We supply pool equipment to a large manufacturer that sells through dealers, and every year it asks us for a lower price. It wants a pressure side pool cleaner for owners who have only a filter pump.

1. Volume is 40,000 a year. Our cost for head, bag and tail must stay under USD 65, and we must offer 3 % less each year.
2. It runs on the filter pump's return water alone: 60 l/min at 0.9 bar at the head, and it must stand 2.1 bar. No booster pump and no electricity in the pool.
3. It takes the customer's floating hose, 27 mm bore, and must not wind it up as it wanders.
4. It covers the floor at 0.2 m/s or more, and the owner can change how it turns.
5. It swallows debris up to 30 mm across and carries 0.5 kg of wet leaves. The owner removes and empties the leaf bag without tools.
6. It also loosens settled dust up to 0.9 m behind itself.
7. Without bag and tail, the head is at most 420 mm long and 240 mm wide. Everything stays under water in pools 0.7 m deep. Head, bag and tail weigh at most 3 kg dry.
8. If it tips over, it comes back onto its wheels unaided.
9. It lives in chlorinated or salt water and full sun, and must not stain or scratch a liner.
10. Dealers replace worn parts with common hand tools.
11. The maker has moulding presses, a toolroom and an assembly hall. Its suppliers cover turning, milling, sheet metal, casting, rubber, foam, extrusion, textiles, welding and standard parts.

# The design

**What 60 litres a minute must do**

1. *Water is the whole power supply.* At 0.9 bar a jet leaves at √(2 × 90,000 / 1,000) = 13.4 m/s, say 13 m/s after losses. I plan 23 l/min for suction, 12 for the drive, 10 for steering and 15 for the tail. The design cases are 2.1 bar in every water passage, one wheel jammed with the jet still blowing, a full bag, and the head lying on its side.

**A throat that passes 30 mm**

2. *Three jets at the wall of a 57 mm throat.* They blow up the tube and draw pool water and debris with them. A central jet with its 9 mm flange would leave (57 − 9) / 2 = 24 mm on each side, which fails the debris target. Two holders against the wall, one with two jets and one with a single jet, leave 35 mm between them, and ramps lead debris past. Three 3.6 mm bores pass about 23 l/min and push the head down with 0.38 kg/s × 13 m/s = 5 N, which helps the tyres grip.

**Three wheels, all driven**

3. *Two wheels on the right, one on the left.* Four wheels would rock on an uneven floor and add a wheel, a tyre and bearings. Three always touch. Driving only one would waste the grip of the other two, and the head is light under water. The left wheel sits on the drive shaft. Two T5 belts, 4 mm wide, drive the right wheels one to one. Axle distances of 120 and 65 mm give whole belts of 74 and 52 teeth.
4. *Tyres of 175 mm.* They put the axles 87.5 mm above the floor. The turbine housing then clears the manifold's arm by about 3 mm. A 160 mm tyre would lower the housing by 7.5 mm and the two would collide.

**From a jet to a slow wheel**

5. *Two gear stages, 72/16 and 74/14, make 23.8 to 1.* One stage on a 14-tooth pinion of module 1 would need a gear 333 mm across. Both stages have 44 mm between centres, so the turbine spins on the drive shaft itself and needs no third axis.
6. *Torque.* The 4.5 mm jet strikes at 32 mm radius: 0.202 kg/s × 13 m/s × 0.032 m = 0.084 N m with the turbine held. Through the gears at 85 % that is 1.7 N m at the shaft. I estimate 0.81 N m at 22 rpm, which is 0.2 m/s, against about 0.15 N m to roll. With that light load it should settle near 30 rpm, or 0.27 m/s.
7. *The jammed wheel.* All 1.7 N m can go into one belt: 1.7 / 0.0207 m = 82 N. The axle blocks therefore lock on the frame with vee teeth as well as screws.
8. *Bearings set by price.* Nine places share one 6 × 19 × 6 mm bearing with acetal rings and stainless balls, which runs wet without seals. Stainless bearings throughout would cost more. Only the turbine's pinion, too small for a 19 mm ring, gets a sealed 6 × 10 × 3 mm bearing in 316.

**Bringing the water in**

9. *Feed pipe behind the vacuum tube.* The drive shaft passes between them with about 2 mm to the riser and 4.5 mm to the venturi. At 2.1 bar the O-ring joint is pushed apart with 0.21 × 769 mm² = 161 N, so two screws tie the pipe to the manifold.
10. *A swivel on top.* The stem's collar turns on a PTFE washer, estimated to drag with 0.04 N m at 0.9 bar. A fixed spout would wind up the hose.
11. *Manifold as troughs on a ribbed plate.* A closed chamber can't be moulded in one piece, so the troughs are cemented on. Three soft hoses lead to the front jet, the thrust jet and the tail, bent no tighter than 40 mm radius against kinking.

**Staying upright, turning and sweeping**

12. *Float high, weight low.* The float lifts 2.7 N at 218 mm height. A 0.31 kg stainless bar in the base pulls down with 2.7 N. Lying on its side, the head feels about 2.7 N × 0.18 m = 0.49 N m towards upright, less the pull of its other 2.7 N and of a full bag.
13. *Thrust jet.* A ball nozzle at the rear tilts 12° each way by hand and pushes with about 0.17 kg/s × 10 m/s = 1.7 N. Sideways that is at most 1.7 × sin 12° = 0.35 N, against about 0.3 N m / 0.0875 m = 3.4 N of tyre grip, so it may hardly turn the head.
14. *Tail.* About 1.1 m of soft hose whips under its own jet. Eight loose rings keep it off the floor, a foam scrubber covers the end, and a screw throttles the flow.

**Materials**

15. ASA takes the sun on housings, wheels and pipes. Cheaper ABS serves inside, in the shade. Gears, blocks and turbine are acetal, which slides well when wet. Tyres and rings are TPU, to spare the liner. Metal parts are 316 stainless, except the balls of the acetal bearings, which are stainless.

**Making**

- Moulded: every plastic piece that isn't bought, since 40,000 a year pays for the tools. Feed pipe and swivel are split at their bends and bonded, so that cores draw straight.
- Both right wheels come from one tool, as do all tyres and hub caps.
- Turned: drive shaft, gear shaft and two axles. Both gears and both axle blocks are moulded round them.
- Sawn and drilled: the weight.
- Cut and sewn: two mesh panels, neck and tab, with bought tapes.
- Foamed in a shut mould: the scrubber.
- Bought: belts, bearings, hoses, clamps, clips, O-rings, washers, tapping screws in two lengths, and the tail's M6 screw.

**Assembly and service**

1. Put weight and manifold into the base; fit thrust jet, tail outlet and hoses.
2. Clip the turbine to the drive shaft and mesh the gear shaft with it on the bench.
3. Lay the lower turbine housing and the gear train into the frame, push on the four bearings and close the housing.
4. Fit transfer pulley, axle blocks, shields, belts and right wheels. Draw the belts taut and tighten the blocks.
5. Screw the frame into the base, then add feed pipe and vacuum tube.
6. Lower the top housing onto the tube's latch, and fit rear cover and left wheel.
7. Add swivel, float, bag and tail.

For service, take off supply hose, bag, float and rear cover, turn the spout fore or aft, free the latch and lift the top housing over the swivel. For belts and right wheels, take out pipe and tube, then lift the frame out of the base with its wheels.

**Check against the brief**

1. Cost: not costed; a priced parts list must show USD 65 and the yearly 3 %. The shared bearing, the common wheel tools, ABS inside and three wheels serve it.
2. Water supply: the jets are sized for 60 l/min at 0.9 bar. 2.1 bar is to be tested, above all at the manifold's cemented seams.
3. Hose: the barb suits 27 mm bore. Freedom from winding up is to be tested. The spout brushes the bag as it turns, which may hold the swivel, so the bag's underside must first be cut higher.
4. Speed: 0.27 m/s estimated, to be tested. Steering: the nozzle tilts 12° each way by hand; that looks too weak, so it needs more tilt and flow, or a front wheel without drive that the owner can set at an angle, and then a test.
5. Debris: missed for stiff pieces more than 14 mm high, which can't get under the intake's rim. Flatter pieces 30 mm across fit, with 35 mm at the throat's narrowest place. Before release the rim and the base's floor must rise to more than 30 mm above the pool's floor, which may call for larger tyres and, since the right ones are only 120 + 65 − 175 = 10 mm apart, for a longer wheelbase. The model doesn't have this change yet: it still shows the low rim and floor, with the present tyres and wheelbase. The suction from the new height has to be tested. Bag: met for emptying and removal without tools, by hook and loop and two finger latches. The 0.5 kg load is to be tested.
6. Dust: the hose is long enough for 0.9 m at about 1.1 m; its sweep is to be tested.
7. Size: met as drawn, 380 of 420 mm long over front tyre and float, 213 of 240 mm wide, bag top at about 0.60 of 0.7 m. Larger tyres or a longer wheelbase may add 40 mm at most. Mass: 2.4 kg estimated, to be weighed.
8. Righting: not shown; the full moment is to be worked out, the float enlarged if it falls short, and the head tested.
9. Salt, sun and liner: to be tested.
10. Service: met for tyres, which stretch 5 % to leave the rim. For belts and wheel bearings the frame has to come out and the bearing shields be unsnapped, which is to be tested. The swivel's cap is cemented, so a worn swivel is replaced with its pipe.

Weak spots still open: the jet holders take about a fifth of the throat, so the suction has to be measured; a jammed wheel may make a 4 mm belt jump, so its tension must be worked out for 82 N or the belt widened; and the acetal bearings' life in gritty water is unproven, so they must pass a life test or give way to sealed ones.

design.py (build123d, millimetres) builds the pieces and their assembly, and ends with product, the parts list, where each made piece names the folder of its shop programs. Its other words: bodies: what moves as one, the first standing still; joins: how the copies of a body hold; joints: a tree, each at 0 in the pose drawn; holds_by: the pair that keeps a setting, or hand, or load; flexible: thin and springy; stops: copies that meet at the end of a range; couples: gears, screws, belts and cables; rolls: how it runs on the floor; order: each copy with the way it comes from, and how far; show: about six seconds of the product at work; comes_out: pulls right out; slack: loose by nature, but captive; along: threaded on before the wire is fixed; flexes: a piece that bends as the hinge; yearly: how many are made in a year; spec: the ratings, loads, sizes and flows of such a product; drives: what moves each axis; tools: tool points with their payload. Part 1 of 3:

FILE: design.py
"""Three-wheeled pressure-side pool cleaner: head, filter bag and sweep tail.

x is the way of travel, y points to the cleaner's left, and the drive shaft lies over x = 0.
"""

import functools
import math

from build123d import *


# ---- Mouldings
WALL = 2.4
DRAFT = math.tan(math.radians(1))
LEAST = math.tan(math.radians(0.6))  # draft of ribs, bores and tall walls
LEAD_IN = 0.4

SCREW_D, SHORT_SCREW, LONG_SCREW, HEAD_D, HEAD_H = 4.2, 13, 19, 8, 3.5
PILOT_D, CLEAR_D, BOSS_D = 3.3, 4.6, 9
WASHER_D, WASHER_T, WASHER_B = 7.3, 1, 1.45
FLAT_WASHER = (4.3, 9, 0.8)  # ISO 7089, M4: bore, outside, thickness
CLIP_T, GROOVE_W = 0.7, 0.75
E_CLIP, END_CLIP = (5, 11, 4.11), (4, 9, 3.34)  # DIN 6799: groove, outside, gap; size 4 has a whole groove between the drive shaft's flats
END_PLAY = 0.25  # between a clip and the mouldings that it holds
BEARING_D, BEARING_W, RACE_D, SHOULDER_D = 19, 6, 10.2, 14  # bearing size 626
PINION_BEARING_D, PINION_BEARING_W, PINION_RACE_D, PINION_SHOULDER_D = 10, 3, 7.2, 8.8  # bearing size MR106
SHAFT_D, FLAT_AT, KNURL_D, KNURL_L = 6, 2.5, 6.35, 7.5
HUB_GRIP, PULLEY_GRIP = 0.015, 0.04  # interference on each side of the drive shaft

# ---- Axes
TYRE_D, TYRE_W, TREAD, TYRE_LIP, TYRE_BORE = 175, 25, 2.8, 2.8, 154
TYRE_STRETCH = 0.95  # the rim is so much larger in radius than the free tyre's bed
AXLE_Z = TYRE_D / 2
FRONT_X, REAR_X = 120, -65
RIGHT_Y, LEFT_Y = -101, 112  # outer faces of the tyres
TUBE_X, PIPE_X = 38, -22

# ---- Wheels; depths run in from the tyre's outer face
RIM_R = TYRE_D / 2 - TREAD + TYRE_STRETCH
LAND_R, DISH_R, DISH_EDGE, DISH_CROWN = 75, 70, 13.5, 6.5
SPOKE_CROWN, SPOKE_TIP = 2.2, 8
SPOKE_FOOT = [(77, 5.5), (67, 17), (55, 33), (45, 54), (38, 76), (38, 103), (47, 121), (61, 124.5), (77, 117)]  # radius, angle
SPOKE_TOP = [(77, 3.3), (66, 12), (52, 24), (37, 43), (26, 73), (29, 113), (45, 129), (61, 128), (77, 119.7)]
CAP_D = 32.8
CAP_SEAT, CUP_FLOOR, CAP_LEG, CAP_BARB, CAP_LEG_ANGLE = 4.8, 10, 1.4, 0.8, 26
HUB_D, HUB_END, SLEEVE_D, KEY_W = 25.6, 27, 21, 3
LEFT_HUB_D = 13

# ---- Belt drive: T5 belts, 4 wide, one to one
BELT_PITCH, BELT_W, BELT_T, BELT_TOOTH = 5, 4, 1, 1.2
BELT_LAND, DIVIDER_T = 0.41, 2  # the cords lie so far outside the pulley: T5 with 26 teeth is 40.56 across
PULLEY_TEETH, PULLEY_W, FLANGE_D, FLANGE_T, PULLEY_BORE, SHIELD_BEAD = 26, 11.2, 46, 1.2, 34, 0.32
PITCH_R = PULLEY_TEETH * BELT_PITCH / (2 * math.pi)
PULLEY_Y = -53.8  # inner end of the teeth
FRONT_BELT_Y, REAR_BELT_Y = PULLEY_Y - 2.5, PULLEY_Y - PULLEY_W + 2.5
FRONT_TURN, REAR_TURN = 17 * 360 / PULLEY_TEETH, 18 * 360 / PULLEY_TEETH
BLOCK_Y, BLOCK_L, BLOCK_SCREW_X, BLOCK_SCREW_Y, BLOCK_STEP, BELT_SLIDE = -48.5, 22, 14.5, 6, 3, 1.5
BLOCK_HALF, AXLE_ROOT_Y = BLOCK_SCREW_X + BELT_SLIDE + 5, BLOCK_Y + BLOCK_L - 3
BLOCK_NOSE_D, SERRATION, SERRATED_Y = 9.8, 0.5, (1.5, 10.5)  # vee teeth under each screw lock the block on the deck

# ---- Turbine and gears: 72/16 x 74/14 = 23.8 to 1
MODULE, BACKLASH, DEDENDUM = 1, 0.3, 1.4  # room for the mouldings' scatter and for their swelling in water
TURBINE_TEETH, WHEEL_TEETH, PINION_TEETH, FINAL_TEETH = 16, 72, 14, 74
TOOTH_SHIFT = 0.35  # outward on both pinions, inward on both wheels
GEAR_X = MODULE * (TURBINE_TEETH + WHEEL_TEETH) / 2
TURBINE_R, VANE_R, VANES, VANE_H, DISC_T = 38, 26, 24, 9, 2
TURBINE_Y, TURBINE_L, GEAR_Y, GEAR_W, PINION_W, FINAL_Y = 43, 17.7, 55.2, 5, 7.8, 62.2
CHAMBER_R, LOBE_R, NOSE_R, CASE_WALL = 42.5, 40, 13, 2
CHAMBER_Y, LOBE_Y = (39.6, 71), (51.6, 63.8)
CASE_RIB_Y, CASE_RIB_H, GEAR_SLEEVE_D, GEAR_HUB_R = 60, 1.5, 9.4, 6.8
CASE_SCREWS, EAR = [(76, 45.5), (-50, 56)], 5.5

# ---- Skin: outline at the seam between base and top housing
SEAM_Z, SKIN_RIGHT, SKIN_LEFT, SKIN_REAR, NOSE_X, NOSE_SLANT = 80, -72, 84, -108, 135, 0.57
CORNER_R, SHOULDER_R, BLEND_R, REAR_LEAN = 9, 6, 4, math.tan(math.radians(6))
DECK_Z, DECK_FALL = 147, 0.09
NOSE_DROP = [(-3, 60), (0, 45), (4, 34), (10, 24), (21, 13), (36, 5.5), (55, 1.3), (78, 0)]  # distance behind the nose, drop
SIDE_DROP = [(-78, 14.5), (-66, 7.5), (-50, 2.6), (-20, 0.2), (20, 0.2), (50, 2.8), (70, 7.5), (90, 17)]  # y, drop
FIN_PLAN = [(-126, 26.2), (-85, 30.5), (-46, 35), (0, 40), (38, 41.5), (64, 38), (86, 27.5), (101, 15.5), (110, 6.5)]  # x, half width
FIN_TIP = 113.5
FIN_CREST = [(120, 126), (102, 158), (88, 178), (64, 202), (28, 219.5), (-13, 229.5), (-45, 232.5)]
FIN_SWEEP = [(-45, 232.5), (-50, 205), (-62, 184), (-85, 172.5), (-130, 170)]
SLOT_X, SLOT_HALF = (-106, -3), 21
RELIEF_X, RELIEF_D = -35, 50  # the slot widens here, so that the housing lifts off over the swivel's cap for service
PLATE_X, PLATE_T, PLATE_TOP, TOWER_HALF, CHEEK_HALF = -122, 3.3, 167.5, 27, 23.6
COVER_T, COVER_FOOT, COVER_HALF = 2, 131, 21.5
COVER_SWEEP = [(-44, 231), (-47.5, 205), (-60.5, 184.5), (-85, 172.8), (-105, 170.3), (PLATE_X - COVER_T, PLATE_TOP + COVER_T + 0.1)]

# ---- Base
FLOOR_Z, SKIRT_Z, KNEE_Z = 24, 10.5, 70
INLET_D, INLET_Z = 57, 14  # the 2 1/4 in intake underneath
FLOOR_TOP = FLOOR_Z + WALL
POSTS = [(103, -20), (-68, 50), (-30, -40)]
DRAINS = [(x, 56) for x in (-10, 0, 10, 20, 30)]
# Under water the float lifts 2.7 N and the weight sinks with 2.7 N; the head then rests with 2.7 N, inside its three wheels.
WEIGHT_AT, WEIGHT_SIZE, WEIGHT_SOCKET = (-64, -46), (50, 40, 20), (9.5, 14)

# ---- Frame: under the top housing
FRAME_RIGHT, FRAME_LEFT, FRAME_REAR, FRAME_GAP, BAY_WALL_Y, BAY_REAR = -51.5, 74, -90, 10, 36.5, -56.5
FRAME_FOOT, FRAME_DECK, FRAME_WAIST, FRAME_TOP, SEAT_R = 66, 75, AXLE_Z - WALL, 98, 12.5
DECK_TOP = FRAME_DECK + WALL
OPENING = [(-72, 8), (-52, -10), (-31, -23), (-12, -31), (12, -33), (38, -34), (66, -22), (92, -6), (101, 14), (85, 29.5), (62, 32.6), (38, 32.8),
           (0, 32.3), (-40, 32), (-68, 26)]
RIGHT_BEARING_Y, LEFT_BEARING_Y, INNER_BEARING_Y = -52, 73, 31.5  # each bearing's -y face
DECK_RIBS = [((FRONT_X, FRAME_RIGHT + 1), (FRONT_X, 6)), ((FRAME_REAR + 1, -15), (-39, FRAME_RIGHT + 1))]  # under the axle blocks
TUBE_LUG, LUG_Z, LUG_T = (64, -31), 103, 4

# ---- Water system: manifold, jets and the fittings on the rear plate
MANIFOLD_Z, PLENUM_H, BARB_RISE = 34, 11, 6
PLENUM_Z = MANIFOLD_Z + WALL
ROOF_Z, BARB_Z = PLENUM_Z + PLENUM_H + WALL, PLENUM_Z + BARB_RISE
JET_OFFSET, JET_PAIR, JET_BORE, JET_H = 23.5, 7, 3.6, 13
TONGUE_TIP, TONGUE_HALF, TONGUE_CORNER, RAMP_RUN = 17.5, 13, 3.5, 13.5  # the jets' holders hug the wall, and leave 35 mm between them
# from the tube's axis, anticlockwise
TONGUE = [(TONGUE_TIP + TONGUE_CORNER, TONGUE_HALF), (TONGUE_TIP, TONGUE_HALF - TONGUE_CORNER), (TONGUE_TIP, TONGUE_CORNER - TONGUE_HALF),
          (TONGUE_TIP + TONGUE_CORNER, -TONGUE_HALF)]
TURBINE_JET, TURBINE_JET_Z, TURBINE_JET_BORE = (-32, 47.5), 59.5, 4.5
THRUST_HOSE_Y, TAIL_Y, FRONT_HOSE_Y, PLENUM_REAR, ARM_X = 12.5, -8, (27.5, 40), -45, (-39, -25)
FRONT_ARM_X, FRONT_ARM_END = (70, 83), 47
PLENUM = [(PLENUM_REAR, -19), (-19, -19), (-19, -31), (-5, -31), (-5, -20), (2, -TONGUE_HALF), *((TUBE_X - x, -y) for x, y in TONGUE),
          (2, TONGUE_HALF), (-4, 19), (ARM_X[1], 19), (ARM_X[1], 55), (ARM_X[0], 55), (ARM_X[0], 20), (PLENUM_REAR, 20)]
FRONT_PLENUM = [(FRONT_ARM_X[1], -TONGUE_HALF), (FRONT_ARM_X[1], FRONT_ARM_END), (FRONT_ARM_X[0], FRONT_ARM_END), (FRONT_ARM_X[0], TONGUE_HALF),
                *((TUBE_X + x, y) for x, y in TONGUE)]
LIP_W, LIP_H, CEMENT = 1.6, 2.4, 0.04  # the plate's lips are cemented inside the troughs
PLATE_RIBS, PLATE_RIB_H = [*((x, 18.5) for x in range(-41, -8, 8)), (-1, 15), (72, 12.5), (79, 12.5)], 6  # x, half length
JETS = [(TUBE_X - JET_OFFSET, -JET_PAIR), (TUBE_X - JET_OFFSET, JET_PAIR), (TUBE_X + JET_OFFSET, 0)]
MANIFOLD_SCREWS = [(-46, 28), (76, -22)]
PIPE_LUGS = [(-10, 24), (10, -24)]  # from the pipe's axis; two screws hold it on the manifold against the pressure
HOSE_D, HOSE_BORE, BARB_D, BARB_BORE, BARB_L = 12.7, 9.5, 9.7, 7, 16  # hose of 3/8 x 1/2 in, and its barbs
HOSE_BEND = 40  # over three diameters, so that it doesn't kink
RISER_D, SPIGOT_D, RISER_Z, SOCKET_Z, CORD = 35, 28, 103, 115, 2
THRUST_Z, TAIL_Z, ELBOW_DEPTH, THRUST_TURN, THRUST_SCREW_Y, TOP_SCREW_Z = 146, 121, 15.5, 20, 15, 163.5
BALL_D, BALL_HOLE, NOZZLE_L, NOZZLE_BORE = 15, 12.6, 28, 4.5
BALL_DEPTH = math.sqrt(BALL_D**2 - BALL_HOLE**2) / 2
ELBOW_SPIGOT = (10.6, 8.5)
OUTLET_D, OUTLET_L, TAIL_SCREW_AT, TAIL_SCREW_D, TAIL_SCREW_L, TAIL_SCREW_BACK, TAIL_BOSS = 15, 20, 12.5, 6, 16, 2.5, 15

# ---- Vacuum tube, feed pipe, swivel and float
TUBE_D, TUBE_TOP, TUBE_MOUTH, BELL_D = 64, 265, 60.4, 68
LATCH_Z, LATCH_ROOT, LATCH_HALF, LATCH_SLIT, LATCH_OUT = 195.6, 241, 10, 2.5, 2.2
WINDOW_Z, WINDOW_W = (247, 260), 14.5
PIPE_D, BEND_Z, PIPE_LEAN, LAP = 32.4, 238, 27, 5
FLANGE_SCREWS = (146, 180, 214)  # under the top housing
TUBE_FLANGE_X, PIPE_FLANGE_X = PIPE_X + PIPE_D / 2 + 0.5 - TUBE_X, TUBE_X - TUBE_D / 2 - 0.5 - PIPE_X  # each flange's edge, from its own axis
ARM_Z, ARM_D, ARM_TIP, ARM_RIBS, ARM_NOTCHES, ARM_BORE = 218, 14, -104, 16, 5, 7.2  # inside the float
ARM_RIB_PITCH, FLOAT_CATCH, FLOAT_LUG_ANGLE = 1.5, 0.35, 20  # two lugs in the float's socket click over the ribs and behind the last
NECK_D, NECK_FOOT_D, NECK_L = 35, 36.4, 33
NECK_SPIGOT_D, NECK_SPIGOT_L = 36, 12  # cemented in the swivel's cap
SWIVEL_D, SWIVEL_H, STEM_D, STEM_FLANGE, STEM_L = 45, 18.5, 28, 32.4, 21
SPOUT_BEND, SPOUT_L, SPOUT_PIP = 24, 54, 3
FLOAT_X, FLOAT_D, FLOAT_REAR, FLOAT_FRONT, FLOAT_WALL = -106, 72, 66, 58, 2

# ---- Bag
COLLAR_H, SLEEVE_H, BAG_NECK_D, CLOTH = 20, 22, 57, 0.8
BAG_Z = TUBE_TOP + COLLAR_H + SLEEVE_H
BAG_FRONT = [(79, BAG_Z), (83, 345), (83, 380), (78, 420), (67, 460), (52, 499), (34, 533), (11, 561), (-13, 582), (-41, 596), (-70, 600),
             (-139, 600), (-201, 598)]
BAG_REAR = [(-201, 598), (-193, 545), (-191, 500), (-188, 443), (-180, 392), (-175, 360), (-180, 335), (-103, 332), (-95, 322), (-20, 321), (-2, 317),
            (0, BAG_Z)]
BAG_BULGE, BAG_TACK, BAG_FOLDS, BINDING_W, HEM_W = 16, (-59, 429), (62, 92, 122), 7, 10
CLOSURE_Z, HEM_LAP = (346, 590), 4  # hook and loop meet between the two hems of the rear edge
TAB_AT, TAB_W, TAB_SEWN, TAB_R, TAB_ANGLE, TAB_FREE = (-178.5, 391), 14, 8, 6, 16.5, 40

# ---- Sweep tail: the hose's centre line, as it lies on the floor
TAIL_PATH = [(-207, -8, 99), (-252, -14, 50), (-276, -38, 30), (-292, -84, 18.5), (-276, -132, 18), (-223, -191, 18), (-178, -221, 18),
             (-130, -232, 18), (-82, -222, 18), (2, -176, 18), (52, -160, 18), (102, -157, 18), (150, -177, 18), (174, -219, 18), (169, -264, 18),
             (143, -300, 18), (104, -318, 18.5), (16, -326, 25.5)]
TAIL_TIP = (-56, -316, 27)
TAIL_FLUTES, RING_D, RING_W, RING_BORE = 12, 35, 10, 23
BEAD_D, BEAD_L, SCRUBBER_D, SCRUBBER_L = 22, 22, 51, 60
RINGS_AT = (233, 358, 505, 616, 712, 835, 952, 986)  # along the hose
# place, way of the rounded end
BEADS_AT = [(210, -1), (256, 1), (336, -1), (381, 1), (467, -1), (523, 1), (598, -1), (655, 1), (689, -1), (734, 1), (802, -1), (862, 1), (932, -1),
            (969, 1), (1039, -1)]


# ======== Sketches and plain bodies that the pieces share
def polar(radius, angle):
    return radius * math.cos(math.radians(angle)), radius * math.sin(math.radians(angle))


def box_corners(x0, x1, y0, y1):
    return [(x0, y0), (x1, y0), (x1, y1), (x0, y1)]


def shifted(points, inset, closed=True):
    """The points of an anticlockwise outline moved inward: by one distance, or by one for each edge."""
    count, moved = len(points), []
    insets = inset if isinstance(inset, list) else [inset] * count
    for k, (x, y) in enumerate(points):
        edges = [(k - 1) % count, k] if closed else [max(k - 1, 0), min(k, count - 2)]
        (ax, ay), (bx, by) = [((points[e][1] - points[(e + 1) % count][1]) / (run := math.dist(points[e], points[(e + 1) % count])),
                               (points[(e + 1) % count][0] - points[e][0]) / run) for e in edges]
        a, b = (insets[e] for e in edges)
        if a == b:
            mitre = a / (1 + ax * bx + ay * by)
            moved.append((x + (ax + bx) * mitre, y + (ay + by) * mitre))
        else:
            cross = ax * by - ay * bx
            moved.append((x + (a * by - b * ay) / cross, y + (b * ax - a * bx) / cross))
    return moved


def outline(points, height=0, inset=0, radius=0, plane=Plane.XY):
    """A polygon with rounded corners, at a height over a plane."""
    face = Face(Wire.make_polygon([(x, y, height) for x, y in shifted(points, inset)]))
    return plane * (face.fillet_2d(radius, face.vertices()) if radius else face)


def drafted(points, start, end, inset=0, radius=0, slope=DRAFT, plane=Plane.XY):
    """Two outlines to loft between: the one at the end is smaller by the draft."""
    return [outline(points, start, inset, radius, plane), outline(points, end, inset + abs(end - start) * slope, radius, plane)]


def waisted(points, low, parting, high, inset=0, radius=0, slope=DRAFT):
    """Three outlines to loft through: draft both ways from the parting."""
    return [outline(points, z, inset + abs(z - parting) * slope, radius) for z in (low, parting, high)]


def tapered(sections):
    return Solid.make_loft([section.outer_wire() for section in sections], ruled=True)


def profile(points, plane=Plane.XZ):
    """A closed sketch of lines; a point with a third entry is the middle of an arc."""
    ring, edges, k = [*points, points[0]], [], 0
    while k < len(points):
        if len(ring[k + 1]) == 3:
            edges.append(Edge.make_three_point_arc(ring[k], ring[k + 1][:2], ring[k + 2]))
            k += 2
        else:
            edges.append(Edge.make_line(ring[k], ring[k + 1]))
            k += 1
    return plane * Face(Wire(edges))


def dome(radius, edge, crown):
    """The points of a spherical cap, from its edge to its crown on the axis."""
    ball = (radius**2 + (crown - edge) ** 2) / (2 * (crown - edge))
    return [(radius, edge), (radius / 2, crown - ball + math.sqrt(ball**2 - radius**2 / 4), "arc"), (0, crown)]


def turned(points, at=(0, 0, 0), way=(0, 0, 1), angle=360):
    """A profile of (radius, length) revolved about a line."""
    return Plane(at, z_dir=way) * Solid.revolve(profile(points), angle, Axis.Z)


def rod(start, end, diameter, slope=0):
    """A pin between two points that narrows by its draft."""
    run = Vector(end) - Vector(start)
    return turned([(0, 0), (diameter / 2, 0), (diameter / 2 - run.length * slope, run.length), (0, run.length)], start, run)


def post(at, start, end, diameter, slope=LEAST):
    return rod((*at, start), (*at, end), diameter, slope)


def pilot(at, way, depth):
    """A cored hole for a thread-forming screw, with its lead-in."""
    r, taper = PILOT_D / 2, depth * DRAFT / 2
    return turned([(0, 0), (r + taper + LEAD_IN, 0), (r + taper, LEAD_IN), (r - taper, depth), (0, depth)], at, way)


def seat(at, way, through):
    """A bearing's seat, 0.05 tight, with lead-in and shoulder, and the hole behind it."""
    r = BEARING_D / 2 - 0.025
    return turned([(0, 0), (r + LEAD_IN, 0), (r + 0.07, LEAD_IN), (r, BEARING_W - 2.9), (r, BEARING_W), (SHOULDER_D / 2, BEARING_W),
                   (SHOULDER_D / 2, through), (0, through)], at, way)


def barb(at, way, root=3):
    """A hose barb with its bead; its root reaches back into the wall."""
    r = BARB_D / 2
    return turned([(0, -root), (r, -root), (r, BARB_L - 4.5), (r + 0.4, BARB_L - 4), (r - 0.35, BARB_L), (0, BARB_L)], at, way)


def barb_core(at, way, depth):
    return rod(Vector(at) + Vector(way) * BARB_L, Vector(at) - Vector(way) * depth, BARB_BORE + 2 * BARB_L * LEAST, LEAST)


def hub_bore(start, end, grip=HUB_GRIP, slope=0):
    """A push fit on the drive shaft's two flats, with a lead-in where the shaft enters; a slope opens it both ways from its middle."""
    sections, middle = [], (start + end) / 2
    for z in (start, start + LEAD_IN, *[middle] * bool(slope), end):
        ease = LEAD_IN if z == start else abs(z - middle) * slope - grip
        r, flat = SHAFT_D / 2 + ease, FLAT_AT + ease
        half = math.sqrt(r * r - flat * flat)
        sections.append(profile([(flat, half), (0, r, "arc"), (-flat, half), (-flat, -half), (0, -r, "arc"), (flat, -half)], Plane.XY.offset(z)))
    return sections


def serrations(x, half, y0, y1, z):
    """A patch of vee teeth that run along y and hang under the height z."""
    count = round(half / SERRATION)
    teeth = [(x + k * SERRATION / 2, z - SERRATION / 2 * (k % 2)) for k in range(-2 * count, 2 * count + 1)]
    return Solid.extrude(profile([*teeth, (teeth[-1][0], z + 0.5), (teeth[0][0], z + 0.5)], sideways(y0)), (0, y1 - y0, 0))


def tongue_plan(root, back=0):
    """A jet holder's outline, from the tube's axis out to a root."""
    return [*((x + back, y) for x, y in TONGUE), (root, -TONGUE_HALF), (root, TONGUE_HALF)]


def nose_x(y, behind=0):
    return NOSE_X - NOSE_SLANT * y - behind


def plate_face(z):
    """x of the rear plate's inner face, which leans by its draft."""
    return PLATE_X + PLATE_T - (z - SEAM_Z) * LEAST


def sideways(y):
    """A sketch plane seen from the right: x forward, z up, at y."""
    return Plane.XZ.offset(-y)


# ======== Top housing
SKIN = [(nose_x(SKIN_RIGHT), SKIN_RIGHT), (nose_x(SKIN_LEFT), SKIN_LEFT), (-80, SKIN_LEFT), (SKIN_REAR, 10), (SKIN_REAR, SKIN_RIGHT)]


def deck_section(y, side_drop, wall):
    """The body's section at y: the deck falls forward and rolls over into the slanted nose."""
    stretch = math.hypot(1, NOSE_SLANT)
    points = [(nose_x(y, behind * stretch), DECK_Z - DECK_FALL * nose_x(y,
        behind * stretch) * (1 - drop / 60) - drop * 1.12 - side_drop * (1 - drop / 60)) for behind, drop in NOSE_DROP]
    points += [(x, DECK_Z - DECK_FALL * x - side_drop) for x in (points[-1][0] + (PLATE_X - points[-1][0]) * k / 4 for k in (1, 2, 3, 4))]
    points = [(x - wall * (stretch - 1) * (k < 4), y, z) for k, (x, z) in enumerate(shifted(points, wall, closed=False))]
    corners = [points[-1], (points[-1][0], y, SEAM_Z - 20), (points[0][0], y, SEAM_Z - 20), points[0]]
    return Wire([Edge.make_spline(points), *(Edge.make_line(a, b) for a, b in zip(corners, corners[1:]))])


def shell_body(wall):
    """The lower body, or with a wall the room inside it."""
    low, high = SEAM_Z - bool(wall), DECK_Z + 30
    lean = [1.5 * DRAFT, DRAFT, REAR_LEAN, REAR_LEAN, DRAFT]
    with BuildPart() as body:
        loft([outline(SKIN, z, [wall + (z - SEAM_Z) * slope for slope in lean], CORNER_R - wall) for z in (low, high)], ruled=True)
        add(Solid.make_loft([deck_section(y, drop, wall) for y, drop in SIDE_DROP]), mode=Mode.INTERSECT)
        fillet([edge for edge in body.edges() if min(v.Z for v in edge.vertices()) > SEAM_Z + 1], SHOULDER_R - wall)
    return body.part


def fin_plan(z, wall):
    points = [*((x, -half) for x, half in FIN_PLAN), (FIN_TIP, 0), *FIN_PLAN[::-1]]
    points = [(x, y, z) for x, y in shifted(points, wall + (z - SEAM_Z) * DRAFT * 0.9, closed=False)]
    return Face(Wire([Edge.make_spline(points), Edge.make_line(points[-1], points[0])]))


def fin_body(wall):
    """The fin round the vacuum tube, or with a wall the room inside it."""
    side = shifted([*FIN_CREST, *FIN_SWEEP[1:]], wall, closed=False)
    crest, sweep = side[: len(FIN_CREST)], side[len(FIN_CREST) - 1 :]
    with BuildPart() as fin:
        with BuildSketch(Plane.XZ) as flank:
            with BuildLine():
                Spline(crest)
                Spline(sweep)
                Polyline(sweep[-1], (sweep[-1][0], SEAM_Z - 5), (crest[0][0], SEAM_Z - 5), crest[0])
            make_face()
            fillet(flank.vertices().sort_by(Axis.Y)[-1], 4.4 - wall)
        extrude(amount=60, both=True)
        add(tapered([fin_plan(z, wall) for z in (SEAM_Z - bool(wall), BEND_Z)]), mode=Mode.INTERSECT)
        if not wall:
            above = [edge for edge in fin.edges() if (edge @ 0.5).Z > DECK_Z - 20 and edge.bounding_box().min.Z > SEAM_Z + 1]
            along = [edge for edge in above if abs((edge @ 0.5).Y) > 0.1 and abs((edge % 0.5).Y) < 0.99]
            fillet([edge for edge in along if edge.center().X > FIN_PLAN[0][0] + 3], 2.2)  # both edges of the crest
    return fin.part


def top_openings():
    """What the top housing leaves open: the tube's hole, the slot for pipe, swivel and float, and a notch for each hub."""
    hole = post((TUBE_X, 0), DECK_Z, BEND_Z, TUBE_D + 2.5)
    slot = tapered(drafted(box_corners(*SLOT_X, -SLOT_HALF - 1, SLOT_HALF + 1), DECK_Z + 10, BEND_Z, radius=9, slope=LEAST))
    slot += post((RELIEF_X, 0), PLATE_TOP, BEND_Z, RELIEF_D)
    notches = []
    for x, y, half in ((FRONT_X, SKIN_RIGHT, 15), (REAR_X, SKIN_RIGHT, 15), (0, SKIN_LEFT, 8)):
        arch = [(x + half + 0.3, SEAM_Z), (x + half, AXLE_Z), (x, AXLE_Z + half - 0.5, "arc"), (x - half, AXLE_Z), (x - half - 0.3, SEAM_Z)]
        notches.append(Solid.extrude(profile(arch, sideways(y - 6)), (0, 12, 0)))
    return [hole, slot, *notches]


def behind_plate():
    """All that lies behind the rear plate's inner face."""
    side = [(PLATE_X - 80, SEAM_Z - 2), (plate_face(SEAM_Z - 2), SEAM_Z - 2), (plate_face(PLATE_TOP + 10), PLATE_TOP + 10),
            (PLATE_X - 80, PLATE_TOP + 10)]
    return Solid.extrude(profile(side, sideways(-TOWER_HALF - 4)), (0, 2 * TOWER_HALF + 8, 0))


def top_pilot():
    return pilot((plate_face(TOP_SCREW_Z) - 0.1, 0, TOP_SCREW_Z), (1, 0, 0), 13)


@functools.cache
def make_top_housing():
    with BuildPart() as top:
        add(shell_body(0))
        add(fin_body(0))
        seams = [edge for edge in top.edges(Select.NEW) if edge.bounding_box().max.Z > SEAM_Z + 1]
        fillet(seams, BLEND_R)
        add(shell_body(WALL), mode=Mode.SUBTRACT)
        add(fin_body(WALL) + Solid.make_box(12, 40, 80, Plane((PLATE_X - 8, -20, SEAM_Z))), mode=Mode.SUBTRACT)
        # a sunk bridge carries the rear cover, and under it the lug for the rear screw
        loft(drafted(box_corners(PLATE_X, SLOT_X[0] + 10, -TOWER_HALF + 2.8, TOWER_HALF - 2.8), PLATE_TOP + 0.3, PLATE_TOP - WALL), ruled=True)
        loft(drafted(box_corners(PLATE_X, SLOT_X[0] - 1.5, -4.3, 4.3), PLATE_TOP - 0.5, TOP_SCREW_Z - 4), ruled=True)
        loft(drafted(box_corners(PLATE_X - 5, SLOT_X[0] + 12, -COVER_HALF - 0.5, COVER_HALF + 0.5), PLATE_TOP + 8, PLATE_TOP), ruled=True,
             mode=Mode.SUBTRACT)
        ledge = post((TUBE_X, 0), LATCH_Z + 10, LATCH_Z - 0.5, TUBE_D + 2 * LATCH_OUT + 0.45, DRAFT)  # under the tube's latch
        add([behind_plate(), top_pilot(), *top_openings(),
             ledge & Solid.make_box(20, 2 * LATCH_HALF + 1, 20, Plane((TUBE_X + 20, -LATCH_HALF - 0.5, LATCH_Z - 5)))], mode=Mode.SUBTRACT)
    return top.part


def cover_plan():
    """The rear cover's strip, seen from above: it narrows forward by its draft."""
    rear, front = PLATE_X - COVER_T, COVER_SWEEP[0][0] + 4
    half = COVER_HALF - (front - rear) * LEAST
    return Solid.extrude(outline([(rear, -COVER_HALF), (front, -half), (front, half), (rear, COVER_HALF)], PLATE_TOP), (0, 0, 100))


def cover_holes():
    """For the screw, the thrust nozzle, the heads of that one's two screws, and the float arm."""
    holes = [(0, TOP_SCREW_Z, CLEAR_D), (0, THRUST_Z, BALL_D), *((side * THRUST_SCREW_Y, THRUST_Z, HEAD_D + 1) for side in (1, -1))]
    return [*(rod((PLATE_X - COVER_T, y, z), (PLATE_X, y, z), d) for y, z, d in holes),
            rod((FLOAT_X + FLOAT_FRONT - 4, 0, ARM_Z), (COVER_SWEEP[0][0] + 3, 0, ARM_Z), ARM_D + 2, DRAFT)]


def make_rear_cover():
    """It shuts the slot through which pipe and float arm pass when the top housing is lowered."""
    rear, top = COVER_SWEEP[-1]
    inner = [*shifted(COVER_SWEEP[::-1], -COVER_T, closed=False)[:0:-1], (rear, top - COVER_T)]
    with BuildPart() as cover:
        with BuildSketch(Plane.XZ):
            with BuildLine():
                Spline(COVER_SWEEP)
                Line(COVER_SWEEP[-1], inner[-1])
                Spline(inner[::-1])
                Line(inner[0], COVER_SWEEP[0])
            make_face()
        extrude(amount=TOWER_HALF, both=True)
        add(cover_plan(), mode=Mode.INTERSECT)
        extrude(outline(box_corners(1.5 - TOWER_HALF, TOWER_HALF - 1.5, COVER_FOOT, top + 0.2), rear, radius=2, plane=Plane.YZ), amount=COVER_T,
                dir=(1, 0, 0))
        add(cover_holes(), mode=Mode.SUBTRACT)
    return cover.part


# ======== Base
TRAY = [*SKIN[:3], (-102.9, CHEEK_HALF), (PLATE_X, CHEEK_HALF), (PLATE_X, -CHEEK_HALF), (SKIN_REAR, -CHEEK_HALF), SKIN[4]]
TRAY_TUCK = [24, 1.5, 1.5, 0.6, 0.6, 0.6, 1.5, 1.5]  # how far each side of the floor lies inside the rim


def tray_section(z, tuck, wall):
    face = outline(TRAY, z, [wall * (1.1 if k == 0 else 1) + (SEAM_Z - max(z, KNEE_Z)) * DRAFT + tuck * t for k, t in enumerate(TRAY_TUCK)])
    return face.fillet_2d(CORNER_R - wall, [v for v in face.vertices() if abs(v.Y) > 2 * TOWER_HALF])


def hub_notches():
    return [rod((x, SKIN_RIGHT - 4, AXLE_Z), (x, SKIN_RIGHT + 5, AXLE_Z), 29) for x in (FRONT_X, REAR_X)]


def plate_holes():
    holes = [(0, THRUST_Z, BALL_HOLE), (TAIL_Y, TAIL_Z, ELBOW_SPIGOT[0] + 0.3), (0, TOP_SCREW_Z, CLEAR_D), (THRUST_SCREW_Y, THRUST_Z, CLEAR_D),
             (-THRUST_SCREW_Y, THRUST_Z, CLEAR_D)]
    return [rod((PLATE_X - 1, y, z), (plate_face(z) + 0.5, y, z), d) for y, z, d in holes]


@functools.cache
def make_base():
    with BuildPart() as base:
        loft([tray_section(FLOOR_Z, 1, 0), tray_section(KNEE_Z, 0, 0), tray_section(SEAM_Z, 0, 0)], ruled=True)
        loft([tray_section(FLOOR_TOP, 0.95, WALL), tray_section(KNEE_Z, 0, WALL), tray_section(SEAM_Z, 0, WALL)], ruled=True, mode=Mode.SUBTRACT)
        # rear plate and its cheeks
        loft([outline(box_corners(PLATE_X, plate_face(z), -half, half), z) for z, half in ((SEAM_Z, TOWER_HALF), (PLATE_TOP, TOWER_HALF - 1.5))],
             ruled=True)
        loft([outline(box_corners(PLATE_X + 1.5, plate_face(z), 2 - CHEEK_HALF, CHEEK_HALF - 2), z) for z in (FLOOR_Z + 1, SEAM_Z)], ruled=True)
        loft([outline(box_corners(PLATE_X + back, PLATE_X + PLATE_T - back, -half, half), z)
              for z, back, half in ((SEAM_Z, 0, TOWER_HALF), (SEAM_Z - 6, 0.2, CHEEK_HALF - 0.5))], ruled=True)
        for side, wall_x in ((1, -100.6), (-1, -105.8)):
            inner = CHEEK_HALF - 3.2
            for stations in (((FLOOR_Z + 1, PLATE_X + 2, wall_x, inner - 0.55, CHEEK_HALF - 1.5),
                              (SEAM_Z, PLATE_X + 2, wall_x, inner, CHEEK_HALF - 1)),
                             ((FLOOR_Z + 1, wall_x, -93, inner - 0.55, CHEEK_HALF + 0.55), (SEAM_Z, wall_x, -94, inner, CHEEK_HALF)),
                             ((SEAM_Z, PLATE_X + 2, -94, inner, CHEEK_HALF), (THRUST_Z + 12, PLATE_X + 2, -99, inner + 0.8, CHEEK_HALF - 0.8))):
                loft([outline(box_corners(x0, x1, *sorted((side * y0, side * y1))), z) for z, x0, x1, y0, y1 in stations], ruled=True)
        # ribs whose tips guide the top housing
        within = tapered([tray_section(FLOOR_Z + 1, 0.98, WALL / 2), tray_section(KNEE_Z, 0, WALL / 2), tray_section(SEAM_Z, 0, WALL / 2)])
        for edge, places in ((0, (0.2, 0.4, 0.6, 0.8)), (1, (0.75,)), (7, (0.45, 0.62))):
            a, b = Vector(TRAY[edge]), Vector(TRAY[(edge + 1) % len(TRAY)])
            for t in places:
                along = Plane(a + (b - a) * t, x_dir=b - a, z_dir=(0, 0, 1))
                add(tapered([outline(box_corners(-half, half, 0, y), z, plane=along)
                             for z, half, y in ((FLOOR_Z + 1, 1.4, 5.3), (SEAM_Z, 0.85, 4.7))]) & within)
                loft([outline(box_corners(-half, half, y0, y1), z, plane=along)
                      for z, half, y0, y1 in ((SEAM_Z, 0.85, 2.8, 4.7), (SEAM_Z + 3, 0.8, 3.4, 4.6))], ruled=True)
        # skirts and intake
        for y, x0, x1 in ((SKIN_RIGHT + 3.4, -4, 90), (SKIN_LEFT - 3.4, -4, 45)):
            loft([outline(box_corners(x0 + cut, x1 - cut, y - half, y + half), z) for z, cut, half in ((FLOOR_Z + 1, 0, 1.3), (SKIRT_Z, 7, 1))],
                 ruled=True)
        r = INLET_D / 2
        add(turned([(0, INLET_Z), (r + 3.6, INLET_Z), (r + 3.9, FLOOR_Z), (r + 2.6, FLOOR_TOP), (r + 2.4, MANIFOLD_Z), (0, MANIFOLD_Z)],
                   (TUBE_X, 0, 0)))
        add(turned([(0, INLET_Z), (r + 1.8, INLET_Z), (r + 0.12, FLOOR_Z + 1), (r, MANIFOLD_Z), (0, MANIFOLD_Z)], (TUBE_X, 0, 0)), mode=Mode.SUBTRACT)
        # a hollow ramp leads debris past each jet holder
        ramp = tapered([outline(tongue_plan(INLET_D), MANIFOLD_Z), outline(tongue_plan(INLET_D, RAMP_RUN), INLET_Z, 0.35)])
        ramp &= post((0, 0), INLET_Z, MANIFOLD_Z, INLET_D + 5.4, 4 * DRAFT)
        slope = RAMP_RUN / (MANIFOLD_Z - INLET_Z)
        hollow = tapered([outline(box_corners(TONGUE_TIP + 2.9 + (MANIFOLD_Z - z) * slope, r + 5, -half, half), z)
                          for z, half in ((MANIFOLD_Z, TONGUE_HALF - 2.7), (FLOOR_TOP, TONGUE_HALF - 2.9))])
        for turn in (0, 180):
            add(Pos(TUBE_X, 0, 0) * Rot(0, 0, turn) * ramp)
            add(Pos(TUBE_X, 0, 0) * Rot(0, 0, turn) * hollow, mode=Mode.SUBTRACT)
        # posts for the frame, cored from below
        for at in POSTS:
            add(turned([(0, FLOOR_Z + 1), (6, FLOOR_Z + 1), (BOSS_D / 2, FRAME_DECK), (0, FRAME_DECK)], (*at, 0)))
            add([post(at, FLOOR_Z, FRAME_DECK - 14, 8, 1.5 * DRAFT), pilot((*at, FRAME_DECK), (0, 0, -1), 12)], mode=Mode.SUBTRACT)
        for at in MANIFOLD_SCREWS:
            add([post(at, FLOOR_TOP, MANIFOLD_Z, BOSS_D), post(at, FLOOR_Z, FLOOR_Z - 4, BOSS_D)])
            add(pilot((*at, MANIFOLD_Z), (0, 0, -1), 12), mode=Mode.SUBTRACT)
        # a boss inside the weight, and a rib behind it
        top, x = FLOOR_TOP + WEIGHT_SOCKET[1] - 0.5, WEIGHT_AT[0] - WEIGHT_SIZE[0] / 2 - 1.4
        add(post(WEIGHT_AT, FLOOR_TOP, top, BOSS_D))
        add(pilot((*WEIGHT_AT, top), (0, 0, -1), top - FLOOR_TOP), mode=Mode.SUBTRACT)
        loft(drafted(box_corners(x - 0.9, x + 0.9, WEIGHT_AT[1] - 15, WEIGHT_AT[1] + 15), FLOOR_TOP, FLOOR_TOP + 6), ruled=True)
        with BuildSketch(Plane.XY.offset(FLOOR_Z)):
            with Locations(*DRAINS):
                SlotOverall(30, 5, rotation=90)
        extrude(amount=WALL, mode=Mode.SUBTRACT)
        add([*hub_notches(), *plate_holes()], mode=Mode.SUBTRACT)
    return base.part


def make_weight():
    with BuildPart() as weight:
        Box(*WEIGHT_SIZE, align=(Align.CENTER, Align.CENTER, Align.MIN))
        Hole(CLEAR_D / 2)
        r, depth = WEIGHT_SOCKET[0] / 2, WEIGHT_SOCKET[1]
        revolve(profile([(0, 0), (r, 0), (r, depth), (0, depth + 0.6 * r)]), Axis.Z, mode=Mode.SUBTRACT)
    return weight.part


# ======== Wheels
def spoke_outline(side, z, inset):
    """Three spokes that sweep back from the hub: one curve from each tip to the next."""
    points = shifted([polar(*p) for p in side], inset, closed=False)
    curves = [Edge.make_spline([Vector(x, y, z).rotate(Axis.Z, 120 * k) for x, y in points]) for k in range(3)]
    return Face(Wire([edge for k, curve in enumerate(curves) for edge in (curve, Edge.make_line(curve @ 1, curves[(k + 1) % 3] @ 0))]))


def spokes(wall):
    """The raised spokes, or with a wall the hollow behind them."""
    with BuildPart() as star:
        loft([spoke_outline(SPOKE_FOOT, -15 - wall, wall / 2), spoke_outline(SPOKE_TOP, -2 - wall, wall / 2)], ruled=True)
        crown = [(0, -TYRE_W), (80, -TYRE_W), *dome(80, -SPOKE_TIP - wall, -SPOKE_CROWN - wall)]
        revolve(profile(crown), Axis.Z, mode=Mode.INTERSECT)
    return star.part


def sectors(points, angle, count=2):
    """A profile swept through an angle, at evenly spaced places round the axis."""
    return [Rot(0, 0, 360 * k / count - angle / 2) * Solid.revolve(profile(points), angle, Axis.Z) for k in range(count)]


def cap_slots():
    return sectors([(13.6, -CUP_FLOOR - WALL), (CAP_D / 2 + 0.15, -CUP_FLOOR - WALL), (CAP_D / 2 + 0.25, -CAP_SEAT), (13.5, -CAP_SEAT)],
                   CAP_LEG_ANGLE + 3)


@functools.cache
def wheel_disc():
    """Rim, domed web, spokes and the cup for the hub cap."""
    back = TYRE_LIP - TYRE_W
    with BuildPart() as disc:
        revolve(profile([(0, back), (RIM_R + 0.1, back), (RIM_R - 0.15, -TYRE_LIP), (LAND_R, -TYRE_LIP), *dome(DISH_R, -DISH_EDGE, -DISH_CROWN)]),
                Axis.Z)
        add(spokes(0))
        room = [(0, back), (RIM_R - 2.1, back), (RIM_R - 2.4, -TYRE_LIP - WALL), (LAND_R + 1.3, -TYRE_LIP - WALL),
                *dome(DISH_R + 1.3, -DISH_EDGE - WALL - 0.2, -DISH_CROWN - WALL)]
        revolve(profile(room), Axis.Z, mode=Mode.SUBTRACT)
        add(spokes(WALL), mode=Mode.SUBTRACT)
        add(post((0, 0), -4, -CUP_FLOOR - WALL, CAP_D + 5, DRAFT))
        r = CAP_D / 2
        revolve(profile([(0, 0), (r + 0.9, 0), (r + 0.25, -CAP_SEAT), (r - 1, -CAP_SEAT), (r - 1.1, -CUP_FLOOR), (0, -CUP_FLOOR)]), Axis.Z,
                mode=Mode.SUBTRACT)
        add(cap_slots(), mode=Mode.SUBTRACT)
    return disc.part


def hub_keyways():
    return Solid.make_box(KEY_W + 0.1, HUB_D + 4, 3, Plane((-KEY_W / 2 - 0.05, -HUB_D / 2 - 2, -HUB_END)))


def make_right_wheel():
    # its pulley is a moulding of its own, bonded on a key, so that both draw straight
    shoulder = -CUP_FLOOR - BEARING_W - 2
    with BuildPart() as wheel:
        add(wheel_disc())
        add(post((0, 0), -CUP_FLOOR - 1, -HUB_END, HUB_D))
        add(seat((0, 0, -CUP_FLOOR), (0, 0, -1), BEARING_W + 3), mode=Mode.SUBTRACT)
        add(post((0, 0), -HUB_END, shoulder, SLEEVE_D + 0.3), mode=Mode.SUBTRACT)  # socket for the pulley
        add(hub_keyways(), mode=Mode.SUBTRACT)
    return wheel.part


def make_left_wheel():
    end = LEFT_BEARING_Y + BEARING_W + 0.1 - LEFT_Y
    with BuildPart() as wheel:
        add(wheel_disc())
        hub = [(0, -CUP_FLOOR - 1), (LEFT_HUB_D / 2, -CUP_FLOOR - 1), (LEFT_HUB_D / 2 - 0.3, end + 2), (RACE_D / 2 - 0.3, end), (0, end)]
        revolve(Rot(0, 0, 30) * profile(hub), Axis.Z)
        for k in range(6):  # gussets
            ribs = [outline(box_corners(4.6, reach, -half, half), z)
                    for z, reach, half in ((-CUP_FLOOR - 2, CAP_D / 2 + 2, 0.9), (-TYRE_W - 0.6, 7.4, 0.7))]
            loft([Rot(0, 0, 30 + 60 * k) * rib for rib in ribs], ruled=True)
        loft(hub_bore(end, -CUP_FLOOR), ruled=True, mode=Mode.SUBTRACT)
    return wheel.part


def make_tyre():
    """A channel that is stretched over the rim; its inner lip is the shorter."""
    bed, outer, inner = TYRE_D / 2 - TREAD, TYRE_BORE / 2, RIM_R - 4
    with BuildPart() as tyre:
        with BuildSketch(Plane.XZ) as section:
            Polygon((outer, 0), (outer, -TYRE_LIP), (bed, -TYRE_LIP), (bed, TYRE_LIP - TYRE_W), (inner, TYRE_LIP - TYRE_W), (inner, -TYRE_W),
                    (TYRE_D / 2, -TYRE_W), (TYRE_D / 2, 0), align=None)
            fillet(section.vertices().group_by(Axis.X)[-1], 1.5)
            fillet([v for v in section.vertices() if v.X < inner + 1 and abs(v.Y + TYRE_W / 2) > TYRE_W / 2 - 1], 1)
        revolve(axis=Axis.Z)
    return tyre.part


CAP_CATCH = -CUP_FLOOR - WALL - CAP_BARB + 0.05  # where the barb is widest


def make_hub_cap():
    """Its barbs slope both ways, so that a blade prises it off to reach the clip."""
    r = CAP_D / 2
    with BuildPart() as cap:
        leg = [(r - CAP_LEG - 0.2, -CAP_SEAT), (r - CAP_LEG, CAP_CATCH - 2.6), (r - 0.4, CAP_CATCH - 2.6), (r + CAP_BARB, CAP_CATCH - 0.4),
               (r + CAP_BARB, CAP_CATCH), (r + 0.1, CAP_CATCH + CAP_BARB - 0.1)]
        revolve(profile([(0, -CAP_SEAT), *leg, (r - 0.03, -3.2), (r - 1.2, -2.3), (9.6, -1.8), (9, -2.4), *dome(8.4, -1.7, -1.3)]), Axis.Z)
        gaps = sectors(box_corners(r - 3, r + 3, CAP_CATCH - 4, -CAP_SEAT), 180 - CAP_LEG_ANGLE)
        add([Rot(0, 0, 90) * gap for gap in gaps], mode=Mode.SUBTRACT)  # leaves two legs of the skirt
    return cap.part


# ======== Vacuum tube; its origin is on its axis, at floor level
def tube_cores():
    """The bore, and the socket that goes over the venturi."""
    return post((0, 0), TUBE_TOP, SOCKET_Z, TUBE_MOUTH,
                0.0092), turned([(0, LUG_Z), (30.9, LUG_Z), (30.4, LUG_Z + 1), (30.28, SOCKET_Z), (0, SOCKET_Z)])


def lug(x, y, root):
    """A foot that reaches out sideways for one screw."""
    side = math.copysign(1, y)
    return [outline(box_corners(x - 5.5 + cut, x + 5.5 - cut, LUG_Z, LUG_Z + LUG_T + (side * (y - at) - HEAD_D / 2) * LEAST), plane=sideways(at))
            for at, cut in ((root, 0), (y + side * 5.5, 0.5))]


def lug_hole(x, y):
    return post((x, y), LUG_Z - 1, LUG_Z + LUG_T + 1, CLEAR_D, 0)


def make_vacuum_tube():
    r = TUBE_D / 2
    with BuildPart() as tube:
        revolve(profile([(0, LUG_Z), (BELL_D / 2, LUG_Z), (BELL_D / 2, SOCKET_Z - 3), (r, SOCKET_Z), (r, TUBE_TOP - 0.4), (r - 0.4, TUBE_TOP),
                         (0, TUBE_TOP)]), Axis.Z)
        loft(lug(TUBE_LUG[0] - TUBE_X, TUBE_LUG[1], -8), ruled=True)
        extrude(outline(box_corners(TUBE_FLANGE_X, 1 - r, FLANGE_SCREWS[0] - 6, FLANGE_SCREWS[-1] + 6), plane=Plane.XZ), amount=WALL, dir=(0, -1, 0))
        for low, high in zip(FLANGE_SCREWS, FLANGE_SCREWS[1:]):  # gussets between the screws
            z = (low + high) / 2
            loft([outline(box_corners(x, 6 - r, z - half, z + half), plane=sideways(y))
                  for y, x, half in ((-WALL, TUBE_FLANGE_X + 0.5, 1), (-14, 3 - r, 0.8))], ruled=True)
        # ribbed pad of the latch that holds the top housing down
        ribs = [p for k in range(4) for p in ((r + LATCH_OUT - 0.3 * k, LATCH_Z + 4.4 * k), (r + LATCH_OUT - 0.3 * k, LATCH_Z + 4.4 * k + 1.6),
                                              (r + 1 - 0.25 * k, LATCH_Z + 4.4 * k + 3.4))]
        add(turned([(0, LATCH_Z), *ribs, (r - 1, LATCH_Z + 20), (0, LATCH_Z + 20)]) & Solid.make_box(r, 2 * LATCH_HALF, 30,
            Plane((r / 2, -LATCH_HALF, LATCH_Z - 1))))
        slits = []  # round three sides of the latch, flared like the wall that they cut
        for x, outer, ease in ((r - 7, LATCH_HALF + 1, 0), (r + 4, LATCH_HALF + 2 * LATCH_SLIT, 0.15)):
            half = [(outer, LATCH_Z - 3 - ease), (outer, LATCH_ROOT + ease), (LATCH_HALF - ease, LATCH_ROOT + ease),
                    (LATCH_HALF - ease, LATCH_Z + ease)]
            slits.append(outline([*half, *((-y, z) for y, z in half[::-1])], x, plane=Plane.YZ))
        loft(slits, ruled=True, mode=Mode.SUBTRACT)
        add(list(tube_cores()), mode=Mode.SUBTRACT)
        extrude(outline(box_corners(-WINDOW_W / 2, WINDOW_W / 2, *WINDOW_Z), radius=1, plane=Plane.XZ), amount=TUBE_D, both=True, mode=Mode.SUBTRACT)
        add([lug_hole(TUBE_LUG[0] - TUBE_X, TUBE_LUG[1]), *(rod((-TUBE_X, 1, z), (-TUBE_X, -4, z), CLEAR_D) for z in FLANGE_SCREWS)],
            mode=Mode.SUBTRACT)
    return tube.part


# ======== Feed pipe with its float arm; its origin is on its axis, at floor level
LEANING = Pos(0, 0, BEND_Z) * Rot(0, -PIPE_LEAN, 0)
NECK_LAP_D = 31


def beyond(place, height):
    return place * Solid.make_cylinder(60, 80, Plane.XY.offset(height))


def pipe_core():
    """The socket with the O-ring's gland, the bore, and the port into the neck."""
    gland = SPIGOT_D / 2 + 0.82 * CORD
    bore = turned([(0, RISER_Z), (gland + 0.5, RISER_Z), (gland, RISER_Z + 0.5), (gland, RISER_Z + 2.7), (SPIGOT_D / 2 + 0.25, RISER_Z + 2.7),
                   (SPIGOT_D / 2 - 1.05, BEND_Z + 2.3), (0, BEND_Z + 2.3)])
    return (bore - beyond(LEANING, -WALL)) + post((-1.2, 0), BEND_Z - 14, BEND_Z + 16, 22.4)


def arm_core():
    return rod((ARM_TIP - PIPE_X, 0, ARM_Z), (-PIPE_D / 2 - 0.6, 0, ARM_Z), ARM_BORE, LEAST)


def socket_r(along):
    """The radius of the float's socket, so far from its floor; the arm has the same taper."""
    return ARM_D / 2 - 0.15 + along * LEAST

def make_feed_pipe():
    r, tip = PIPE_D / 2, ARM_TIP - PIPE_X
    with BuildPart() as pipe:
        revolve(profile([(0, RISER_Z), (r + 2.2, RISER_Z), (r + 2.2, SOCKET_Z - 3), (r, SOCKET_Z), (r, FLANGE_SCREWS[-1] + 8), (r - 0.6, BEND_Z + 12),
                         (0, BEND_Z + 12)]), Axis.Z)
        add(beyond(LEANING, 0), mode=Mode.SUBTRACT)
        lap = NECK_LAP_D / 2
        add(LEANING * turned([(0, -3), (r - 1.5, -3), (NECK_D / 2 + 0.8, -1.5), (NECK_D / 2 + 0.8, -0.4), (lap, 0), (lap, LAP - 0.8),
                              (lap - 0.5, LAP - 0.3), (0, LAP + 1.8)]))
        # float arm: hollow, notched from both sides, ribbed where the float grips
        ribbed = ARM_RIBS * ARM_RIB_PITCH
        ribs = [(k * ARM_RIB_PITCH + along, out) for k in range(ARM_RIBS) for along, out in ((0, -0.55), (0.7, 0.02), (1.2, 0.02))]
        side = [*ribs, (ribbed, -0.55), (ribbed + 2.5, -0.55), (ribbed + 3, -0.08), (-tip - r + 4, -0.08)]
        add(turned([(0, 0), *((socket_r(along) + out, along) for along, out in side), (0, side[-1][0])], (tip, 0, ARM_Z), (1, 0, 0)))
        for side in (1, -1):
            for k in range(ARM_NOTCHES):
                x = -r - 2.4 - 8.1 * k
                loft(drafted(box_corners(x - 6.3, x, ARM_Z - 4, ARM_Z + 4), side * 8, side * 4.5, slope=2 * DRAFT, plane=Plane.XZ), ruled=True,
                     mode=Mode.SUBTRACT)
        extrude(outline(box_corners(r - 1, PIPE_FLANGE_X, FLANGE_SCREWS[0] - 6, FLANGE_SCREWS[-1] + 6), plane=Plane.XZ), amount=WALL, dir=(0, 1, 0))
        add([rod((-PIPE_X, 1, z), (-PIPE_X, 11.5, z), BOSS_D, DRAFT) for z in FLANGE_SCREWS])
        for at in PIPE_LUGS:
            loft(lug(*at, 0), ruled=True)
        add([pipe_core(), arm_core(), *(lug_hole(*at) for at in PIPE_LUGS), *(pilot((-PIPE_X, 0, z), (0, 1, 0), 12) for z in FLANGE_SCREWS)],
            mode=Mode.SUBTRACT)
    return pipe.part


def make_feed_neck():
    # bonded to the pipe, since a core draws only straight
    r, bore, lap, spigot, shoulder = NECK_D / 2, STEM_D / 2 + 0.2, NECK_LAP_D / 2 + 0.04, NECK_SPIGOT_D / 2, NECK_L - NECK_SPIGOT_L
    with BuildPart() as neck:
        outside = [(NECK_FOOT_D / 2, 0), (NECK_FOOT_D / 2, 10), (r, 10.7), (r, shoulder - 1), (spigot + NECK_SPIGOT_L * LEAST, shoulder),
                   (spigot, NECK_L - 0.5), (spigot - 0.5, NECK_L)]
        revolve(profile([*outside, (bore + LEAD_IN, NECK_L), (bore, NECK_L - LEAD_IN), (bore - 0.27, LAP + 0.1), (lap, LAP + 0.1), (lap + 0.06, 0)]),
                Axis.Z)
    return neck.part


BENT = Pos(0, 0, STEM_L) * Rot(-SPOUT_BEND, 0, 0)
SPOUT_LAP_D, STEM_FOOT, STEM_COLLAR = 25, 8, 2.4


def stem_core():
    return (post((0, 0), -STEM_FOOT, STEM_L + 8, STEM_D - 2 * WALL) - beyond(BENT, -WALL)) + post((0, 0.8), STEM_L - 10, STEM_L + 14, 18.4)


def make_swivel_stem():
    r, lap = STEM_D / 2, SPOUT_LAP_D / 2
    with BuildPart() as stem:
        revolve(profile([(0, -STEM_FOOT), (r - 0.6, -STEM_FOOT), (r - 0.1, 0.5 - STEM_FOOT), (r - 0.1, 0), (STEM_FLANGE / 2, 0.3),
                         (STEM_FLANGE / 2, STEM_COLLAR - 0.3), (r, STEM_COLLAR), (r, STEM_L + 8), (0, STEM_L + 8)]), Axis.Z)
        add(BENT * turned([(0, 0.12 * lap), (2 * lap, -0.12 * lap), (2 * lap, 30), (0, 30)]), mode=Mode.SUBTRACT)
        add(BENT * turned([(0, -1), (lap, -1), (lap, LAP - 0.8), (lap - 0.5, LAP - 0.3), (0, LAP + 1.4)]))
        add(stem_core(), mode=Mode.SUBTRACT)
    return stem.part


def make_spout():
    # bonded to the stem, since a core draws only straight
    # its barb takes feed hose of 1 1/16 in bore
    r, lap = STEM_D / 2, SPOUT_LAP_D / 2 + 0.04
    with BuildPart() as spout:
        outside = [(r + 0.6, 0), (r + 0.6, LAP + 1), (r, LAP + 4), (r, SPOUT_L - 20), (r - 0.6, SPOUT_L - 19.5), (r - 0.6, SPOUT_L - 6.5),
                   (r + 0.8, SPOUT_L - 6), (r + 0.8, SPOUT_L - 3.5), (r - 0.6, SPOUT_L)]
        revolve(profile([*outside, (r - 2.3, SPOUT_L), (r - 2.8, LAP + 0.1), (lap, LAP + 0.1), (lap + 0.06, 0)]), Axis.Z)
        add([rod((side * (r - 1.5), 0, SPOUT_L - 13), (side * (r + 0.2), 0, SPOUT_L - 13), SPOUT_PIP + 0.6, 0.18) for side in (1, -1)])  # two pips
    return spout.part


BUSH_D, BUSH_FLANGE, SWIVEL_BEAD, SLIP_T = 31, 0.9, 1.6, 0.5
SWIVEL_RECESS = NECK_SPIGOT_L + STEM_COLLAR + 0.3 + SLIP_T + BUSH_FLANGE


def make_swivel_cap():
    """A smooth ring that is cemented on the neck and keeps the stem in."""
    r, bush, socket, edge = SWIVEL_D / 2, BUSH_D / 2, NECK_SPIGOT_D / 2 + CEMENT, 3
    with BuildPart() as cap:
        mouth = socket + NECK_SPIGOT_L * LEAST
        bore = [(mouth + LEAD_IN, 0), (mouth, LEAD_IN), (socket, NECK_SPIGOT_L), (STEM_FLANGE / 2 + 0.35, NECK_SPIGOT_L),
                (STEM_FLANGE / 2 + 0.25, SWIVEL_RECESS), (bush + 0.02, SWIVEL_RECESS)]
        bead = [(bush - 0.04, SWIVEL_H + SWIVEL_BEAD), (bush + 0.6, SWIVEL_H + SWIVEL_BEAD), (bush + 1.6, SWIVEL_H + 1.1, "arc"), (bush + 2, SWIVEL_H)]
        rim = r - SWIVEL_H * DRAFT
        shoulder = [(rim - edge, SWIVEL_H), (rim - 0.3 * edge, SWIVEL_H - 0.3 * edge, "arc"), (rim, SWIVEL_H - edge)]
        revolve(profile([*bore, *bead, *shoulder, (r, 0)]), Axis.Z)
    return cap.part


def make_swivel_bush():
    """It goes in from inside the cap, and guides the stem."""
    bore, length, flange = STEM_D / 2 + 0.2, SWIVEL_H + SWIVEL_BEAD - SWIVEL_RECESS, STEM_FLANGE / 2
    with BuildPart() as bush:
        revolve(profile([(bore + 0.08, -BUSH_FLANGE), (flange, -BUSH_FLANGE), (flange, 0), (BUSH_D / 2 + 0.06, 0), (BUSH_D / 2, length - 0.3),
                         (BUSH_D / 2 - 0.3, length), (bore, length)]), Axis.Z)
    return bush.part


def make_slip_washer():
    """PTFE between the stem's collar and the bush: it seals, and turns with 0.04 N m under the water's 57 N."""
    with BuildPart() as washer:
        revolve(profile(box_corners(STEM_D / 2 + 0.2, STEM_FLANGE / 2, 0, SLIP_T)), Axis.Z)
    return washer.part


# ======== Head float; z runs along the arm
def float_half(length, wall, nose=0):
    """Half an egg from the seam to its tip, or to a flat nose."""
    a, b = FLOAT_D / 2 - wall, length - wall
    end = math.degrees(math.acos(nose / a))
    points = [(a * math.cos(t) - 0.35 * math.sin(2 * t) * math.cos(t), 0, b * math.sin(t)) for t in (math.radians(end * k / 8) for k in range(9))]
    corners = [points[-1], *([(0, 0, points[-1][2])] if nose else []), (0, 0, 0), points[0]]
    return Face(Wire([Edge.make_spline(points), *(Edge.make_line(p, q) for p, q in zip(corners, corners[1:]))]))


def float_bead():
    r = FLOAT_D / 2
    return profile([(r - 1, 0), (r + 0.5, 0), (r + 0.48, 0.8), (r - 1, 1.6)])


def make_float_tail():
    with BuildPart() as cup:
        revolve(float_half(FLOAT_REAR, 0), Axis.Z)
        revolve(float_bead(), Axis.Z)
        revolve(float_half(FLOAT_REAR, FLOAT_WALL), Axis.Z, mode=Mode.SUBTRACT)
        add(post((0, 0), 0, 2.6, FLOAT_D - 1.8, 0), mode=Mode.SUBTRACT)  # rebate for the other cup's lip
    return cup.part


def make_float_nose():
    r, floor = FLOAT_D / 2, ARM_TIP - FLOAT_X
    with BuildPart() as cup:
        revolve(float_half(FLOAT_FRONT + 2, 0, ARM_D / 2 + 2), Axis.Z)
        revolve(float_bead(), Axis.Z)
        revolve(float_half(FLOAT_FRONT + 2, FLOAT_WALL, ARM_D / 2 + 1), Axis.Z, mode=Mode.SUBTRACT)
        revolve(profile([(r - FLOAT_WALL, 0), (r - 0.95, 0), (r - 1, -2.4), (r - FLOAT_WALL + 0.05, -2.4)]), Axis.Z)
        add(post((0, 0), FLOAT_FRONT - 1, floor - FLOAT_WALL, ARM_D + 5))  # blind socket, so that the float stays tight
        catch, depth = ARM_RIBS * ARM_RIB_PITCH, FLOAT_FRONT - floor
        socket = [(0, 0), (socket_r(0), 0), (socket_r(depth - 1), depth - 1), (socket_r(depth) + 0.9, depth + 1), (0, depth + 1)]
        add(turned(socket, (0, 0, floor)), mode=Mode.SUBTRACT)
        barb_side = [(catch - 0.6, FLOAT_CATCH), (catch, -FLOAT_CATCH), (catch + 0.5, -FLOAT_CATCH), (catch + 3.5, FLOAT_CATCH)]
        add(sectors([(socket_r(along) + out, floor + along) for along, out in barb_side], FLOAT_LUG_ANGLE))
    return cup.part
